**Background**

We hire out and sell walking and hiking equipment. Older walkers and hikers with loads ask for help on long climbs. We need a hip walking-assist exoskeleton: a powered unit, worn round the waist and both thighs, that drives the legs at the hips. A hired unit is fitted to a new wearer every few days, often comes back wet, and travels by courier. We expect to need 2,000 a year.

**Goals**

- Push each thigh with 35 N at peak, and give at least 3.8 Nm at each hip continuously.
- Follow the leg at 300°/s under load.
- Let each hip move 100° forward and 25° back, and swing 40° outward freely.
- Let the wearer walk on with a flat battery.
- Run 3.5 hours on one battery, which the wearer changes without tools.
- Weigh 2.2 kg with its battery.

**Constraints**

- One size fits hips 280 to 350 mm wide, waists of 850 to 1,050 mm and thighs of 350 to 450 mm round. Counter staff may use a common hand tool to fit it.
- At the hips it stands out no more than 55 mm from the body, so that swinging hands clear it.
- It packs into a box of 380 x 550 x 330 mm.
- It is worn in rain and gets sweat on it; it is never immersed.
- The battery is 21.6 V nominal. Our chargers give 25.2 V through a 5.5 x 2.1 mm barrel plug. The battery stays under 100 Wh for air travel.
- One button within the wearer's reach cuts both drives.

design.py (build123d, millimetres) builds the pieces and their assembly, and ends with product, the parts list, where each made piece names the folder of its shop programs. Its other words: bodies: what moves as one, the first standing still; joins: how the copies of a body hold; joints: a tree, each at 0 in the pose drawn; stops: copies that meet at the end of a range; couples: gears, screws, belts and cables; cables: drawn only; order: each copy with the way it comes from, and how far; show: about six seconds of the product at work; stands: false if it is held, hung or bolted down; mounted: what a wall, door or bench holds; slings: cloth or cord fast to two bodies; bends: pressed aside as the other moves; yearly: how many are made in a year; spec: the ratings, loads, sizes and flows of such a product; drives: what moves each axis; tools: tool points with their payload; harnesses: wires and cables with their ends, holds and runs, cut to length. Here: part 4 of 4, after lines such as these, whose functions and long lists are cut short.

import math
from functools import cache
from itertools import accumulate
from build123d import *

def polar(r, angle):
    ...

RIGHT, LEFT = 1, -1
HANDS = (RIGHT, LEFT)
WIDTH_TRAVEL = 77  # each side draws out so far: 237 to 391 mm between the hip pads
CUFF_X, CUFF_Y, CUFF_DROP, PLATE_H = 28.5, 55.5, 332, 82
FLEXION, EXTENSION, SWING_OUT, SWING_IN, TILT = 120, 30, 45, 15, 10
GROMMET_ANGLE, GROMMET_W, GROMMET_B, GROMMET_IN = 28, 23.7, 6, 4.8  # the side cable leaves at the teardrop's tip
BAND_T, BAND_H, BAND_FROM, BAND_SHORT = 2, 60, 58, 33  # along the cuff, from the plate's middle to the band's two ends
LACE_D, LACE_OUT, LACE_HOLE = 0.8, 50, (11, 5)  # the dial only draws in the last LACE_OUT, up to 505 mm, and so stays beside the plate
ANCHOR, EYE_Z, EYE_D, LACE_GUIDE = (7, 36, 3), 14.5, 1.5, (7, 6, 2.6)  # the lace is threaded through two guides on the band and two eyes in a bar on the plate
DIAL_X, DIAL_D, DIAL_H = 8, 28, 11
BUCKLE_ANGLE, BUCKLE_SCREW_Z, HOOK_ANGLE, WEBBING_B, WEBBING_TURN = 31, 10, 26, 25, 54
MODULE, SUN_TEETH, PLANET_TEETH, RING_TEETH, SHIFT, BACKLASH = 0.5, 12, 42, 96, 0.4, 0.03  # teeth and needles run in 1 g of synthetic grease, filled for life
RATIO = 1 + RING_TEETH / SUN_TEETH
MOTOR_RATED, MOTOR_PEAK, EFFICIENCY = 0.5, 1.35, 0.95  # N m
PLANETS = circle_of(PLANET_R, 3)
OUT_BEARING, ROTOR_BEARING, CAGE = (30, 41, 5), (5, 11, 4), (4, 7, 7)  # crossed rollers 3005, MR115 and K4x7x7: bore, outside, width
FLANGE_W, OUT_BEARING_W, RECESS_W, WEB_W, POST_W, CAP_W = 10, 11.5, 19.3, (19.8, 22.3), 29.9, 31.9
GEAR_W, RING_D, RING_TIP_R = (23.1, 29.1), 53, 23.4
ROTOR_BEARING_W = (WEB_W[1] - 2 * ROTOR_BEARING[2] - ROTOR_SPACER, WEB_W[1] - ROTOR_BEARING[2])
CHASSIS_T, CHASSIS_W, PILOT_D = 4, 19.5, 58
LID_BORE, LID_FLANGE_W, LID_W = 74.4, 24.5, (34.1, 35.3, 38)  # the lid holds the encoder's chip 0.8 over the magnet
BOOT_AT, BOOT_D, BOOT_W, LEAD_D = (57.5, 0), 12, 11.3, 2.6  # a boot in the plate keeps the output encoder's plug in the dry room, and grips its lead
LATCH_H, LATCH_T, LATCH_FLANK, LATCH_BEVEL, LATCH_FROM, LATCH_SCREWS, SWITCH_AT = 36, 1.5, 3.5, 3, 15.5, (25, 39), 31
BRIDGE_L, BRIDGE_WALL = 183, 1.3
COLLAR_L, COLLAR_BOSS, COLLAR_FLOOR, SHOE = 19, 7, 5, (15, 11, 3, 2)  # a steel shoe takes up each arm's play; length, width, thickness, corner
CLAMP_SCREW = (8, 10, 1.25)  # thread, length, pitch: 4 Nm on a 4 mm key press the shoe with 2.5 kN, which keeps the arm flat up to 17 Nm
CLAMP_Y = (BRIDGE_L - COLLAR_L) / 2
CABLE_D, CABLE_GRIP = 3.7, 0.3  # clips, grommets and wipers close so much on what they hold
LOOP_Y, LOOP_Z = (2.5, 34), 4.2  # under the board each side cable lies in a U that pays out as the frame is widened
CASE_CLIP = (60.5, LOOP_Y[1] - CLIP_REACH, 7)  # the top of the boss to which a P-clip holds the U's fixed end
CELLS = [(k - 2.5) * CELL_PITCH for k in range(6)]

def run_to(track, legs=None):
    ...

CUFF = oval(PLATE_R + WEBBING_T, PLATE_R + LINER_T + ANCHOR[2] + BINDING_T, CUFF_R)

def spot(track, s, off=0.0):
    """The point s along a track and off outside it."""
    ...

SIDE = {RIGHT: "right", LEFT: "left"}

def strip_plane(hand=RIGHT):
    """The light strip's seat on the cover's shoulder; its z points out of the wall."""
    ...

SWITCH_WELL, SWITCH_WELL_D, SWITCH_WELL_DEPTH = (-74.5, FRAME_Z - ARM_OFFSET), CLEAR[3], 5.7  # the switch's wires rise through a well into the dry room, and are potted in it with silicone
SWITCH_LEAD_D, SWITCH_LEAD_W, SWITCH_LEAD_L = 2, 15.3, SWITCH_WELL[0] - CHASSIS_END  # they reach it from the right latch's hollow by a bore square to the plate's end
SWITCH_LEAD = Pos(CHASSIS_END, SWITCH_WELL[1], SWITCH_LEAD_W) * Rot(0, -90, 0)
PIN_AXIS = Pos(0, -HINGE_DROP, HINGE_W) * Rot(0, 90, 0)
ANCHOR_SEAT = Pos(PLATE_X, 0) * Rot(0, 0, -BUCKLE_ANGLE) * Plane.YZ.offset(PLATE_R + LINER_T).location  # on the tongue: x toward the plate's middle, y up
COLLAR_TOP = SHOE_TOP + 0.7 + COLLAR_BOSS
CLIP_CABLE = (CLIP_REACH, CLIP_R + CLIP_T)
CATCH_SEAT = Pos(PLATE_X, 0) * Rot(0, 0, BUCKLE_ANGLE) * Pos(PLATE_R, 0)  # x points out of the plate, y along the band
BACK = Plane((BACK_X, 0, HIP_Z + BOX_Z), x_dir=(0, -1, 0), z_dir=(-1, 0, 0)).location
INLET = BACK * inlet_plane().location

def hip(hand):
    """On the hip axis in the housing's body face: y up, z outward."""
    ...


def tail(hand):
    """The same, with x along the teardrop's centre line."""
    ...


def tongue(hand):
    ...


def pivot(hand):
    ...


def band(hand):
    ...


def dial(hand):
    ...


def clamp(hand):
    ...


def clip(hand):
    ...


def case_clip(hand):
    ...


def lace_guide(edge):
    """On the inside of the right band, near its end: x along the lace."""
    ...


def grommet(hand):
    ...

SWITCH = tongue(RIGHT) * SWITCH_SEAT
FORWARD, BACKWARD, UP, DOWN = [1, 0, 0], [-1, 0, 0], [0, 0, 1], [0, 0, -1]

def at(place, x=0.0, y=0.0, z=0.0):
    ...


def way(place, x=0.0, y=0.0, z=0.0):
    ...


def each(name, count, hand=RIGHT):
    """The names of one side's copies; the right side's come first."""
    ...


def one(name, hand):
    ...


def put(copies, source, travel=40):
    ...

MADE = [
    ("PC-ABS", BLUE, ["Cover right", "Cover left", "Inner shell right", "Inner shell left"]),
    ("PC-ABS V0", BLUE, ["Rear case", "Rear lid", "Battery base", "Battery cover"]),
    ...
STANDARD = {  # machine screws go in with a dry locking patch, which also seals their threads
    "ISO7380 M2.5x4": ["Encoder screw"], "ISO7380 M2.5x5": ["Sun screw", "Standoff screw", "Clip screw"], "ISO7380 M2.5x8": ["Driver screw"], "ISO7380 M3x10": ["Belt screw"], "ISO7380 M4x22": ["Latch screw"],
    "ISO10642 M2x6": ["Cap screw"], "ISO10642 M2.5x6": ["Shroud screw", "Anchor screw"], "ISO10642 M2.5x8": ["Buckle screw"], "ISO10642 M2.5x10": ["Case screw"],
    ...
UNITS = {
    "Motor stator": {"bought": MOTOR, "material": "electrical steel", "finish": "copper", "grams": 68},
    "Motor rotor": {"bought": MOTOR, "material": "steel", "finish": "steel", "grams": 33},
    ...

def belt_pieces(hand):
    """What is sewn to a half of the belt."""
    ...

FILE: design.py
def side_bodies(hand):
    side = SIDE[hand]
    many = lambda *counted: [copy for name, count in counted for copy in each(name, count, hand)]
    return {
        f"{side} side": [*many(("Side arm", 1), ("Latch pin", 2), ("Latch screw", 2), ("Cable clip", 1), ("Clip screw", 1), ("Tail grommet", 1), ("Lead boot", 1),
                               ("Light guide", 1), ("Shell screw", 3), ("Cover gasket", 1), ("Stop post", 2), ("Belt post", 2), ("Stop screw", 4), ("Bumper", 2), ("Drive case", 1), ("Drive lid", 1),
                               ("Case screw", 6), ("Motor stator", 1), ("Ring gear", 1), ("Output bearing outer", 1), ("Retaining ring", 1), ("Encoder board", 2), ("Encoder standoff", 2),
                               ("Encoder screw", 2), ("Standoff screw", 2), ("Driver board", 1), ("Thermal pad", 1), ("Driver spacer", 3), ("Driver screw", 3),
                               ("Belt washer", 3), ("Belt screw", 3)),
                         *[f"{name} {side}-1" for name in ("Latch", "Carrier plate", "Cover", "Inner shell", "Belt", "Hip pad")], *belt_pieces(hand), *["Power switch-1", "Keeper-1"] * (hand == RIGHT)],
        f"{side} clamp": [one("Width screw", hand)],
        f"{side} arm": many(("Planet carrier", 1), ("Carrier cap", 1), ("Cap screw", 3), ("Planet pin", 3), ("Needle cage", 3), ("Thrust washer", 6), ("Output bearing inner", 1), ("Rotor bearing outer", 2),
                            ("Wave washer", 1), ("Bearing shim", 1), ("Output arm", 1), ("Arm dowel", 2), ("Arm screw", 6), ("Output magnet", 1), ("Hinge bush", 2), ("Slot shroud", 1), ("Shroud screw", 2)),
        f"{side} rotor": many(("Sun shaft", 1), ("Rotor disc", 1), ("Motor rotor", 1), ("Rotor magnet", 1), ("Rotor bearing inner", 2), ("Rotor spacer", 1), ("Sun washer", 1), ("Sun screw", 1)),
        **{f"{side} planet {k + 1}": [copy] for k, copy in enumerate(each("Planet", 3, hand))},
        f"{side} strut": [f"Strut {side}-1", *many(("Hinge leaf", 1), ("Hinge pin", 1), ("Hinge set screw", 1), ("Strut screw", 4), ("Strut cap", 1))],
        f"{side} cuff": many(("Thigh plate", 1), ("Tilt pin", 1), ("Plate pad", 1), ("Cuff band", 1), ("Cuff binding", 1), ("Cuff reflector", 1), ("Cuff hook tape", 1), ("Cuff strap", 1), ("Cuff webbing", 1),
                             ("Cuff tongue", 1), ("Tongue keeper", 1), ("Lace guide", 2), ("Lace anchor", 1), ("Anchor screw", 2), ("Buckle latch", 1), ("Buckle screw", 2), ("Dial base", 1)),
        f"{side} buckle": many(("Buckle frame", 1), ("Buckle tab", 1)),
        f"{side} dial": [one("Dial knob", hand)],
    }


def side_joints(hand):
    side, across = SIDE[hand], [0, -1, 0]
    hinge = lambda name, on, moves, where, axis, **more: {"name": f"{side} {name}", "type": "hinge", "on": on, "moves": f"{side} {moves}", "at": where, "axis": axis, **more}
    return [
        {"name": f"{side} clamp", "type": "screw", "on": "pelvis", "moves": f"{side} clamp", "at": at(clamp(hand), z=COLLAR_TOP - COLLAR_BOSS / 2), "axis": BACKWARD, "pitch": CLAMP_SCREW[2], "range": [0, 2400], "comes_out": True},
        {"name": f"{side} width", "type": "slide", "on": "pelvis", "moves": f"{side} side", "at": at(clamp(hand)), "axis": [0, -hand, 0], "range": [0, WIDTH_TRAVEL],
         "after": {f"{side} clamp": 180}, "holds_by": [one("Clamp shoe", hand), one("Side arm", hand)]},
        hinge("hip", f"{side} side", "arm", at(hip(hand), z=OUT_BEARING_W + OUT_BEARING[2] / 2), across, range=[-EXTENSION, FLEXION]),
        *[hinge(f"planet {k + 1}", f"{side} arm", f"planet {k + 1}", at(hip(hand), x, y, sum(GEAR_W) / 2), across) for k, (x, y) in enumerate(PLANETS)],
        hinge("rotor", f"{side} arm", "rotor", at(hip(hand), z=ROTOR_BEARING_W[1]), across),
        hinge("swing", f"{side} arm", "strut", at(hip(hand) * PIN_AXIS), [-hand, 0, 0], range=[-SWING_IN, SWING_OUT], holds_by="load", after={f"{SIDE[-hand]} hip": 60}),
        hinge("tilt", f"{side} strut", "cuff", at(pivot(hand)), across, range=[-TILT, TILT], holds_by="load"),  # off the wearer, the cuff tips back to its stop
        hinge("dial", f"{side} cuff", "dial", at(dial(hand), z=5), way(dial(hand), z=1), holds_by=[one("Dial base", hand), one("Dial knob", hand)]),
        {"name": f"{side} buckle", "type": "slide", "on": f"{side} cuff", "moves": f"{side} buckle", "at": at(band(hand) * CATCH_SEAT, 3, 4), "axis": way(band(hand) * CATCH_SEAT, *polar(1, -HOOK_ANGLE)),
         "range": [0, 13], "loose": True},
    ]


def lace(hand):
    """From the reel through the band, between band and tongue through a guide and an eye, along the anchor and back"""
    first, (length, _, height) = run_to(CUFF, 4) + DIAL_X, ANCHOR
    upper = [(*spot(CUFF, first - 2, BAND_T), LACE_HOLE[0]), (*spot(CUFF, first + 2, 0), LACE_HOLE[0]), (*spot(CUFF, first + 16, -0.5), (LACE_HOLE[0] + EYE_Z) / 2),
             *[at(lace_guide(1), end * LACE_GUIDE[0] / 2, 0, LACE_GUIDE[2] / 2) for end in (-1, 1)], *[at(ANCHOR_SEAT, end * length / 2, EYE_Z, height / 2) for end in (-1, 1)],
             at(ANCHOR_SEAT, (length + LACE_D) / 2, EYE_Z - 2, height / 2)]
    points = upper + [(x, y, -z) for x, y, z in upper[::-1]]
    ways = [(Vector(b) - Vector(a)).normalized() for a, b in zip(points[:1] + points, points[1:] + points[-1:])]
    return {"d": LACE_D, "finish": "black fabric", "through": [[f"{SIDE[hand]} cuff", at(band(hand), *p), way(band(hand), *w)] for p, w in zip(points, ways)]}


def side_couples(hand):
    side, planets = SIDE[hand], each("Planet", 3, hand)
    return [*[{"follows": f"{side} planet {k + 1}", "drive": f"{side} hip", "ratio": -RING_TEETH / PLANET_TEETH, "between": [copy, one("Ring gear", hand)], "planet": True} for k, copy in enumerate(planets)],
            {"follows": f"{side} rotor", "drive": f"{side} planet 1", "ratio": -PLANET_TEETH / SUN_TEETH, "between": [one("Sun shaft", hand), planets[0]]}]


def side_joins(hand):
    pairs = [("Output bearing outer", 1, "Drive case", "press"), ("Output bearing inner", 1, "Planet carrier", "glue"),
             ("Ring gear", 1, "Drive case", "press"), ("Planet pin", 3, "Planet carrier", "press"), ("Planet pin", 3, "Carrier cap", "press"),
             ("Arm dowel", 2, "Planet carrier", "press"), ("Rotor disc", 1, "Sun shaft", "press"), ("Hinge bush", 2, "Output arm", "press"), ("Tilt pin", 1, "Thigh plate", "press"),
             ("Latch pin", 2, "Side arm", "press"), ("Motor stator", 1, "Drive case", "glue"), ("Motor rotor", 1, "Rotor disc", "glue"),
             ("Rotor magnet", 1, "Rotor disc", "glue"), ("Output magnet", 1, "Output arm", "glue"), ("Thermal pad", 1, "Driver board", "glue"), ("Plate pad", 1, "Thigh plate", "glue"),
             ("Cuff binding", 1, "Cuff band", "sew"), ("Cuff reflector", 1, "Cuff band", "sew"), ("Cuff hook tape", 1, "Cuff band", "sew"), ("Tongue keeper", 1, "Cuff binding", "sew"),
             ("Cuff webbing", 1, "Cuff strap", "sew"), ("Buckle tab", 1, "Buckle frame", "sew"), ("Dial base", 1, "Cuff band", "sew"), ("Lace guide", 2, "Cuff band", "sew"), ("Lace anchor", 1, "Cuff binding", "tie")]
    side = SIDE[hand]
    return [*[[copy, one(host, hand), how] for name, count, host, how in pairs for copy in each(name, count, hand)],
            [each("Rotor bearing outer", 2, hand)[1], one("Planet carrier", hand), "glue"], [one("Lead boot", hand), f"Carrier plate {side}-1", "snap"],
            *[[copy, f"{host} {side}-1", "press"] for copy in each("Latch pin", 2, hand) for host in ("Carrier plate", "Latch")], [one("Stop pin", hand), "Rear bridge-1", "press"],
            [one("Side arm", hand), f"Latch {side}-1", "glue"], [one("Clamp collar", hand), "Rear bridge-1", "glue"], [one("Cable wiper", hand), "Rear case-1", "glue"],
            [one("Light guide", hand), f"Cover {side}-1", "glue"], [one("Strut cap", hand), f"Strut {side}-1", "glue"], [one("Cover gasket", hand), f"Carrier plate {side}-1", "glue"],
            *[[copy, f"Belt {side}-1", "sew"] for copy in belt_pieces(hand)], [f"Hip pad {side}-1", f"Belt {side}-1", "glue"]]  # the pad is self-adhesive, and covers the belt's screws


def drive_steps(hand):
    """Gear train, motor, carrier plate, arm and boards go together on the bench; with its side arm the drive then slides into the bridge."""
    side, out, body, in_tongue = SIDE[hand], [0, -hand, 0], [0, hand, 0], way(tongue(hand), z=-1)
    fit = lambda name, source, count=1: put(each(name, count, hand), source)
    rotor_bearings = list(zip(each("Rotor bearing inner", 2, hand), each("Rotor bearing outer", 2, hand)))
    (on_rotor, on_output), washers = each("Encoder board", 2, hand), each("Thrust washer", 6, hand)
    bushes = [put(copy, way(hip(hand), end)) for copy, end in zip(each("Hinge bush", 2, hand), HANDS)]
    return [
        {"group": f"{side} carrier", "steps": [{"put": [one("Planet carrier", hand)]}, put(rotor_bearings[1], out), fit("Arm dowel", body, 2), fit("Planet pin", out, 3), put(washers[:3], out),
                                               fit("Needle cage", out, 3), fit("Planet", out, 3), put(washers[3:], out), fit("Carrier cap", out), fit("Cap screw", out, 3)]},
        {"group": f"{side} rotor", "steps": [{"put": [one("Rotor disc", hand)]}, fit("Sun shaft", body), fit("Motor rotor", body), fit("Rotor magnet", out)]},
        {"group": f"{side} arm", "steps": [{"put": [one("Output arm", hand)]}, *bushes, fit("Output magnet", body), fit("Slot shroud", body), fit("Shroud screw", body, 2)]},
        {"group": f"{side} plate", "steps": [{"put": [f"Carrier plate {side}-1"]}, fit("Stop post", body, 2), fit("Belt post", body, 2), fit("Stop screw", out, 4), fit("Bumper", body, 2),
                                             fit("Cover gasket", out), fit("Lead boot", body)]},
        {"group": f"{side} side arm", "steps": [{"put": [f"Latch {side}-1"]}, fit("Side arm", way(tongue(hand), 1))]},
        {"group": f"{side} drive", "steps": [
            {"put": [one("Drive case", hand)]}, put([one("Output bearing inner", hand), one("Output bearing outer", hand)], out), fit("Retaining ring", out), fit("Ring gear", out), fit("Motor stator", out),
            put(f"@{side} carrier", out), put(f"@{side} rotor", out), fit("Rotor spacer", body), fit("Wave washer", body), put(rotor_bearings[0], body), fit("Sun washer", body), fit("Sun screw", body),
            fit("Drive lid", out), put(f"@{side} plate", body), fit("Case screw", body, 6), put(f"@{side} side arm", way(tongue(hand), z=1)), fit("Latch pin", in_tongue, 2), fit("Latch screw", way(tongue(hand), z=1), 2),
            fit("Bearing shim", body), put(f"@{side} arm", body), fit("Arm screw", body, 6), fit("Encoder standoff", body, 2), put(on_output, body),
            fit("Standoff screw", body, 2), put(on_rotor, out), fit("Encoder screw", out, 2), fit("Thermal pad", out), fit("Driver spacer", out, 3),
            fit("Driver board", out), fit("Driver screw", out, 3)]},
        put(f"@{side} drive", out, BRIDGE_L), fit("Stop pin", [0, 0, hand]), fit("Width screw", BACKWARD),
    ]


def closing_steps(hand):
    """The shells close round the wired drive, the leg is pinned on, and the belt is screwed on."""
    side, out, body = SIDE[hand], [0, -hand, 0], [0, hand, 0]
    fit = lambda name, source, count=1, travel=40: put(each(name, count, hand), source, travel)
    catch, anchor, sewn = band(hand) * CATCH_SEAT, band(hand) * ANCHOR_SEAT, belt_pieces(hand)
    return [
        {"group": f"{side} cover", "steps": [{"put": [f"Cover {side}-1"]}, fit("Light guide", way(hip(hand) * strip_plane(hand).location, z=1))]},
        put(f"@{side} cover", out), put(f"Inner shell {side}-1", body), fit("Shell screw", body, 3),
        {"group": f"{side} band", "steps": [{"put": [one("Cuff band", hand)]}, {"put": [one("Cuff binding", hand)], "in_place": "wound"}, fit("Cuff reflector", BACKWARD), fit("Cuff hook tape", out, travel=20),
                                            fit("Lace guide", way(band(hand) * lace_guide(1), z=1), 2), put([one("Dial base", hand), one("Dial knob", hand)], way(dial(hand), z=1))]},
        {"group": f"{side} thigh plate", "steps": [{"put": [one("Thigh plate", hand)]}, fit("Cuff tongue", way(anchor, z=1)), fit("Lace anchor", way(anchor, z=1)), fit("Anchor screw", way(anchor, z=-1), 2)]},
        {"group": f"{side} leg", "steps": [{"put": [f"Strut {side}-1"]}, fit("Hinge leaf", body), fit("Strut screw", out, 4), fit("Strut cap", body), put(f"@{side} thigh plate", BACKWARD), fit("Tilt pin", body),
                                           put([one(f"Buckle {name}", hand) for name in ("latch", "frame", "tab")], way(catch, 1)), fit("Buckle screw", way(catch, -1), 2),
                                           fit("Plate pad", BACKWARD), put(f"@{side} band", DOWN, 90), fit("Cuff strap", DOWN, travel=90), {"put": [one("Tongue keeper", hand), one("Cuff webbing", hand)], "in_place": "threaded"}]},
        put(f"@{side} leg", DOWN, 25), fit("Hinge pin", FORWARD), fit("Hinge set screw", body),
        {"group": f"{side} belt", "steps": [{"put": [f"Belt {side}-1"]}, *[put(copy, UP, 160) for copy in sewn[:0:-1]], {"put": sewn[:1], "in_place": "wound"}]},
        {"put": [f"@{side} belt"], "path": [[0, 2 * hand, 0], [0, 0, 180]]}, fit("Belt washer", body, 3), fit("Belt screw", body, 3), put(f"Hip pad {side}-1", body),
    ]


ORDER = [
    {"put": ["Rear bridge-1"]}, put(each("Clamp shoe", 2), BACKWARD), *[put(one("Clamp collar", hand), [0, -hand, 0]) for hand in HANDS], *drive_steps(RIGHT), *drive_steps(LEFT),
    {"group": "main board", "steps": [{"put": ["Main board-1"]}, put("Dock plug-1", BACKWARD), put(each("Board damper", 4), BACKWARD)]},
    {"group": "controller", "steps": [{"put": ["Rear case-1"]}, put(each("Insert", 2), BACKWARD),
                                      put("Charge socket-1", way(INLET, z=1)), {"put": ["Socket nut-1"], "path": [way(INLET, z=-11.3), [-30, 0, 0]]}, put("Socket cap-1", way(INLET, z=1))]},
    put("@controller", FORWARD), put(each("Bridge screw", 2), FORWARD), put("Power switch-1", DOWN),
    *[put(one("Tail grommet", hand), [0, -hand, 0]) for hand in HANDS], put(each("Cable clip", 2), UP), put(each("Clip screw", 2), UP),
    put(each("Cable clip", 4)[2:], BACKWARD), put(each("Case clip screw", 2), BACKWARD), put(each("Cable wiper", 2), BACKWARD), put("Cable guard-1", BACKWARD),
    put("@main board", BACKWARD), put(each("Board washer", 4), BACKWARD), put(each("Board screw", 4), BACKWARD),
    put("Lid gasket-1", BACKWARD), put("Rear lid-1", BACKWARD), put(each("Lid screw", 4), BACKWARD), put("Dock seal-1", BACKWARD), put(each("Battery pad", 2), BACKWARD),
    *closing_steps(LEFT), *closing_steps(RIGHT), {"put": ["Keeper-1"], "in_place": "wound"},
    {"group": "back sleeve", "steps": [{"put": ["Back sleeve-1"]}, *[put(one("Back fastener", hand), [0, -hand, 0], 60) for hand in HANDS], put("Back pad-1", FORWARD)]},
    {"put": ["@back sleeve"], "in_place": "threaded"},
    {"group": "cell pack", "steps": [{"put": ["Protection board-1"]}, put("Dock socket-1", FORWARD), put(each("Cell cushion", 2), BACKWARD), put(each("Cell", 6), BACKWARD),
                                     put(each("Cell link", 5)[::2], UP), put(each("Cell link", 5)[1::2] + each("Cell tab", 2), DOWN), put("Cell pad-1", UP), put("Cell pad-2", DOWN)]},
    {"group": "battery", "steps": [{"put": ["Battery base-1"]}, put("@cell pack", BACKWARD, 50), put("Battery cover-1", BACKWARD)]}, put("@battery", BACKWARD),
]

# ---- Wiring; only the side cables cross a joint, the width slide; they are laid in with their plugs on
# VBAT, 21.6 V (25.2 V full), 6.3 A fuse: six 18650 cells, protection board, XT30 dock, main board.
# VBUS, 21.6 V, each side 0.4 A on average, 1.5 A at rated torque and 5 A at peak: a transistor that the power switch turns on, side cables, driver boards.
# The switch, on the BUTTON core of the right side cable, is also the stop: it cuts both drives.
# +3V3, 0.1 A: a step-down converter on the main board and on each driver board. CHARGE, 25.2 V, 1.5 A: charging socket, 2 A fuse, diode.
# Each motor, 3 A rated and 8 A peak: its driver's bridge, by the motor leads. Each rotor and output encoder: its driver's SPI, by an encoder lead.
# Commands go over CAN in the side cables, whose ENABLE core wakes the bridges. The inertial sensor is on the main board. There is no brake and no fan.
# A bridge wakes with all six switches open and its DRVOFF pulled high, so the motor coasts whenever its own processor is in reset or starting.
# Braking charges the battery. If the battery takes no charge, a Zener diode latches ENABLE low at 27.5 V and the motors coast; at top speed they then give 12 V. All three processors read ENABLE.
SIDE_CORES = [("VBUS", "red", 20, 3), ("CANH", "white", 28, 0.05), ("ENABLE", "yellow", 28, 0.01), ("GND", "black", 20, 3), ("CANL", "blue", 28, 0.05), ("BUTTON", "grey", 28, 0.01)]  # AWG, A; the CAN pair is twisted


def encoder_lead(name, encoder, out, driver, socket, select, run, after):
    """Its wires are soldered to the encoder board before that is varnished."""
    nets = [("+3V3", "red"), ("GND", "black"), ("SCK", "yellow"), ("MISO", "green"), ("MOSI", "blue"), (f"CS>{select}", "white")]
    return {"name": name, "after": after, "ends": {"encoder": {"board": encoder, "ref": "J1", "out": out}, "driver": {"board": driver, "ref": socket, "keyed": "label", "fitted_in_place": True}},
            "runs": [run], "wires": [[net, f"encoder.{pin}", f"driver.{pin}", f"AWG30 PTFE {colour}", 0.02] for pin, (net, colour) in enumerate(nets, 1)]}


def side_harnesses(hand):
    side, drive, driver, screwed = SIDE[hand].title(), tail(hand), one("Driver board", hand), each("Driver screw", 3, hand)[0]
    on_rotor, on_output = each("Encoder board", 2, hand)
    in_case = lambda x, y, z=LOOP_Z: at(BACK, hand * x, y, z)
    loop_r = (LOOP_Y[1] - LOOP_Y[0]) / 2
    loop = [in_case(CABLE_D + loop_r + x, LOOP_Y[0] + loop_r + y) for x, y in (polar(loop_r, angle) for angle in range(270, 89, -45))]
    on_latch, on_case = each("Cable clip", 4)[hand == LEFT::2]
    return [
        {"name": f"{side} motor leads", "after": screwed,
         "ends": {"motor": {"on": one("Motor stator", hand), "by": "lead", "at": at(drive, 40, 0, LID_FLANGE_W), "out": way(drive, z=1), "row": way(drive, y=1), "pitch": 2}, "driver": {"board": driver, "ref": "J2"}},
         "runs": [["motor", 32, at(drive, 42, 3, 31), at(drive, 47, 7, 31), at(drive, 51.5, 3, 27), "driver"]],
         "wires": [[phase, f"motor.{pin}", f"driver.{pin}", f"AWG22 silicone {colour}", 3] for pin, (phase, colour) in enumerate((("U", "yellow"), ("V", "green"), ("W", "blue")), 1)]},
        encoder_lead(f"{side} rotor encoder lead", on_rotor, way(drive, 1), driver, "J3", "CS_ROTOR", ["encoder", 36, at(drive, 41, 4, 37.5), at(drive, 46, 16, 36), "driver"], screwed),
        encoder_lead(f"{side} output encoder lead", on_output, way(drive, 1), driver, "J4", "CS_OUTPUT",
                     {"via": ["encoder", 37, at(drive, 41, 0, 4.5), at(drive, 51, 0, 4.5), at(drive, *BOOT_AT, BOOT_W + 1), "driver"], "cover": "shrink"}, screwed),  # glue-lined
        {"name": f"{side} side cable", "after": "Case clip screw-1",
         "ends": {"main": {"board": "Main board-1", "ref": "J2" if hand == RIGHT else "J3", "after": "Board screw-1"}, "driver": {"board": driver, "ref": "J1"}},
         "holds": {"tail": {"by": one("Tail grommet", hand), "at": at(grommet(hand), z=-GROMMET_IN / 2), "along": way(grommet(hand), z=1)},
                   "clip": {"by": on_latch, "at": at(clip(hand), 0, *CLIP_CABLE), "along": way(clip(hand), hand)},
                   "case": {"by": on_case, "at": at(case_clip(hand), 0, *CLIP_CABLE), "along": [0, -hand, 0]}},
         "runs": [["driver", 29, "tail"], {"via": ["tail", 43, "clip", 202, in_case(CLAMP_Y, LOOP_Y[0]), in_case(CASE_CLIP[0], LOOP_Y[0]), *loop, "case"], "cover": "sleeve"},
                  ["case", 36, in_case(CASE_CLIP[0] + 6, LOOP_Y[1] - 1, 11), in_case(CASE_CLIP[0], LOOP_Y[1] - 2, 16), "main"]],
         "wires": [[net, f"main.{pin}", f"driver.{pin}", f"AWG{gauge} PTFE {colour}", amps] for pin, (net, colour, gauge, amps) in enumerate(SIDE_CORES, 1)]},
    ]


HARNESSES = [
    *side_harnesses(RIGHT), *side_harnesses(LEFT),
    {"name": "Switch lead", "after": "Power switch-1",
     "ends": {"switch": {"on": "Power switch-1", "by": "lead", "at": at(SWITCH, z=-LATCH_FLANK), "out": UP, "row": way(SWITCH, y=1), "pitch": 1}, "driver": {"board": "Driver board-1", "ref": "J5", "fitted_in_place": True}},
     "runs": [["switch", 60, at(tongue(RIGHT), 25, 10, 5), *[at(hip(RIGHT) * SWITCH_LEAD, z=along) for along in (2, SWITCH_WELL_D / 2 - SWITCH_LEAD_L)],
               at(hip(RIGHT), *SWITCH_WELL, CHASSIS_W), at(tail(RIGHT), 80, 9, 31), "driver"]],
     "wires": [["BUTTON", "switch.1", "driver.1", "AWG30 PTFE grey", 0.01], ["GND", "switch.2", "driver.2", "AWG30 PTFE black", 0.01]]},
    {"name": "Charging lead", "after": "Board screw-1",
     "ends": {"inlet": {"on": "Charge socket-1", "by": "solder", "at": at(INLET, -3, 0, -12), "out": DOWN, "row": way(INLET, y=1), "pitch": 3}, "main": {"board": "Main board-1", "ref": "J4"}},
     "runs": [["inlet", 22, at(BACK, -55, 5, 13), "main"]], "wires": [["CHARGE", "inlet.1", "main.1", "AWG24 silicone red", 1.5], ["GND", "inlet.2", "main.2", "AWG24 silicone black", 1.5]]},
]

product = {
    "name": "Hip walking-assist exoskeleton",
    "yearly": 2000,
    "pieces": {**{name: {"folder": name.lower().replace(" ", "_"), "material": material, "finish": finish} for material, finish, names in MADE for name in names},
               **{name: {"bought": standard} for standard, names in STANDARD.items() for name in names}, **UNITS},
    "bodies": {"pelvis": ["Rear bridge-1"], **side_bodies(RIGHT), **side_bodies(LEFT)},
    "joins": [*side_joins(RIGHT), *side_joins(LEFT), ["Keeper-1", "Belt right-1", "sew"], *[[copy, "Back sleeve-1", "sew"] for copy in ["Back pad-1", *each("Back fastener", 2)]], ["Back sleeve-1", "Rear case-1", "glue"],
              ["Cable guard-1", "Rear case-1", "glue"], *[[copy, "Rear lid-1", "glue"] for copy in each("Battery pad", 2)], ["Cell pad-1", "Cell link-3", "glue"], ["Cell pad-2", "Cell link-2", "glue"],
              ["Lid gasket-1", "Rear case-1", "glue"], ["Dock seal-1", "Rear lid-1", "glue"], ["Socket cap-1", "Charge socket-1", "press"],
              *[[copy, "Rear case-1", "press"] for copy in each("Insert", 2)],  # knurled and set hot
              ["Dock plug-1", "Main board-1", "solder"], ["Dock socket-1", "Protection board-1", "solder"],
              *[[copy, "Protection board-1", "glue"] for copy in each("Cell cushion", 2)], *[[f"Cell-{k}", f"Cell cushion-{1 + (x < 0)}", "glue"] for k, x in enumerate(CELLS, 1)],
              *[[f"Cell link-{k}", f"Cell-{k + n}", "weld"] for k in range(1, 6) for n in (0, 1)], ["Cell tab-1", "Cell-1", "weld"], ["Cell tab-2", "Cell-6", "weld"],
              *[[copy, "Protection board-1", "solder"] for copy in each("Cell link", 5) + each("Cell tab", 2)],
              ["Battery cover-1", "Battery base-1", "weld"],  # ultrasonically
              ["Battery base-1", "Rear lid-1", "snap"]],
    "joints": [*side_joints(RIGHT), *side_joints(LEFT)],
    "couples": [*side_couples(RIGHT), *side_couples(LEFT)],

    "stops": [{"joint": f"{SIDE[hand]} {joint}", "at": end, "between": [one(a, hand), one(b, hand)]} for hand in HANDS
              for joint, ends, a, b in (("swing", (-SWING_IN, SWING_OUT), "Hinge leaf", "Output arm"), ("tilt", (-TILT, TILT), "Thigh plate", "Strut cap")) for end in ends]
             + [{"joint": f"{SIDE[hand]} width", "at": end, "between": [one("Side arm", hand), one("Stop pin", hand)]} for hand in HANDS for end in (0, WIDTH_TRAVEL)],
    "bends": [[one("Buckle tab", hand), one("Strut cap", hand)] for hand in HANDS],
    "slings": [[one("Cuff webbing", hand), f"{SIDE[hand]} cuff", f"{SIDE[hand]} buckle"] for hand in HANDS],
    "cables": [lace(hand) for hand in HANDS],
    "drives": [{"joint": f"{SIDE[hand]} hip", "by": [one("Motor stator", hand), one("Motor rotor", hand)],
                "rated": round(MOTOR_RATED * RATIO * EFFICIENCY, 1), "peak": round(MOTOR_PEAK * RATIO * EFFICIENCY, 1), "speed": 360, "brake": False} for hand in HANDS],
    "tools": [{"on": one("Thigh plate", hand), "at": at(pivot(hand)), "payload_kg": 1.1} for hand in HANDS],
    "harnesses": HARNESSES,
    "order": ORDER,
    "show": [{"move": {"right clamp": 180, "left clamp": 180}, "seconds": 0.3}, {"move": {"right width": 52, "left width": 52}, "seconds": 0.8}, {"move": {"right clamp": 0, "left clamp": 0}, "seconds": 0.3},
             {"move": {"right hip": 35, "left hip": -20, "right tilt": 4, "left tilt": -4}, "seconds": 0.7},
             {"move": {"right hip": -20, "left hip": 35, "right tilt": -4, "left tilt": 4}, "seconds": 0.9},
             {"move": {"right hip": 85, "left hip": -15, "right swing": 8, "right tilt": 8, "left tilt": -4}, "seconds": 1.1},
             {"move": {"right hip": -15, "left hip": 85, "right swing": 0, "left swing": 8, "right tilt": -4, "left tilt": 8}, "seconds": 1.2},
             {"move": {"right hip": 0, "left hip": 0, "right swing": 25, "left swing": 25, "right tilt": 0, "left tilt": 0}, "seconds": 0.9},
             {"move": {"right swing": 0, "left swing": 0}, "seconds": 0.6}],
    "stands": False,
    "mounted": ["Rear case-1"],
    "spec": {"grams": 2200, "volts": 21.6, "run_hours": 3.5,
             "loads": [{"on": one("Thigh plate", hand), "newtons": round(MOTOR_PEAK * RATIO * EFFICIENCY * 1000 / CUFF_DROP), "way": BACKWARD, "at": at(pivot(hand))} for hand in HANDS]},
}
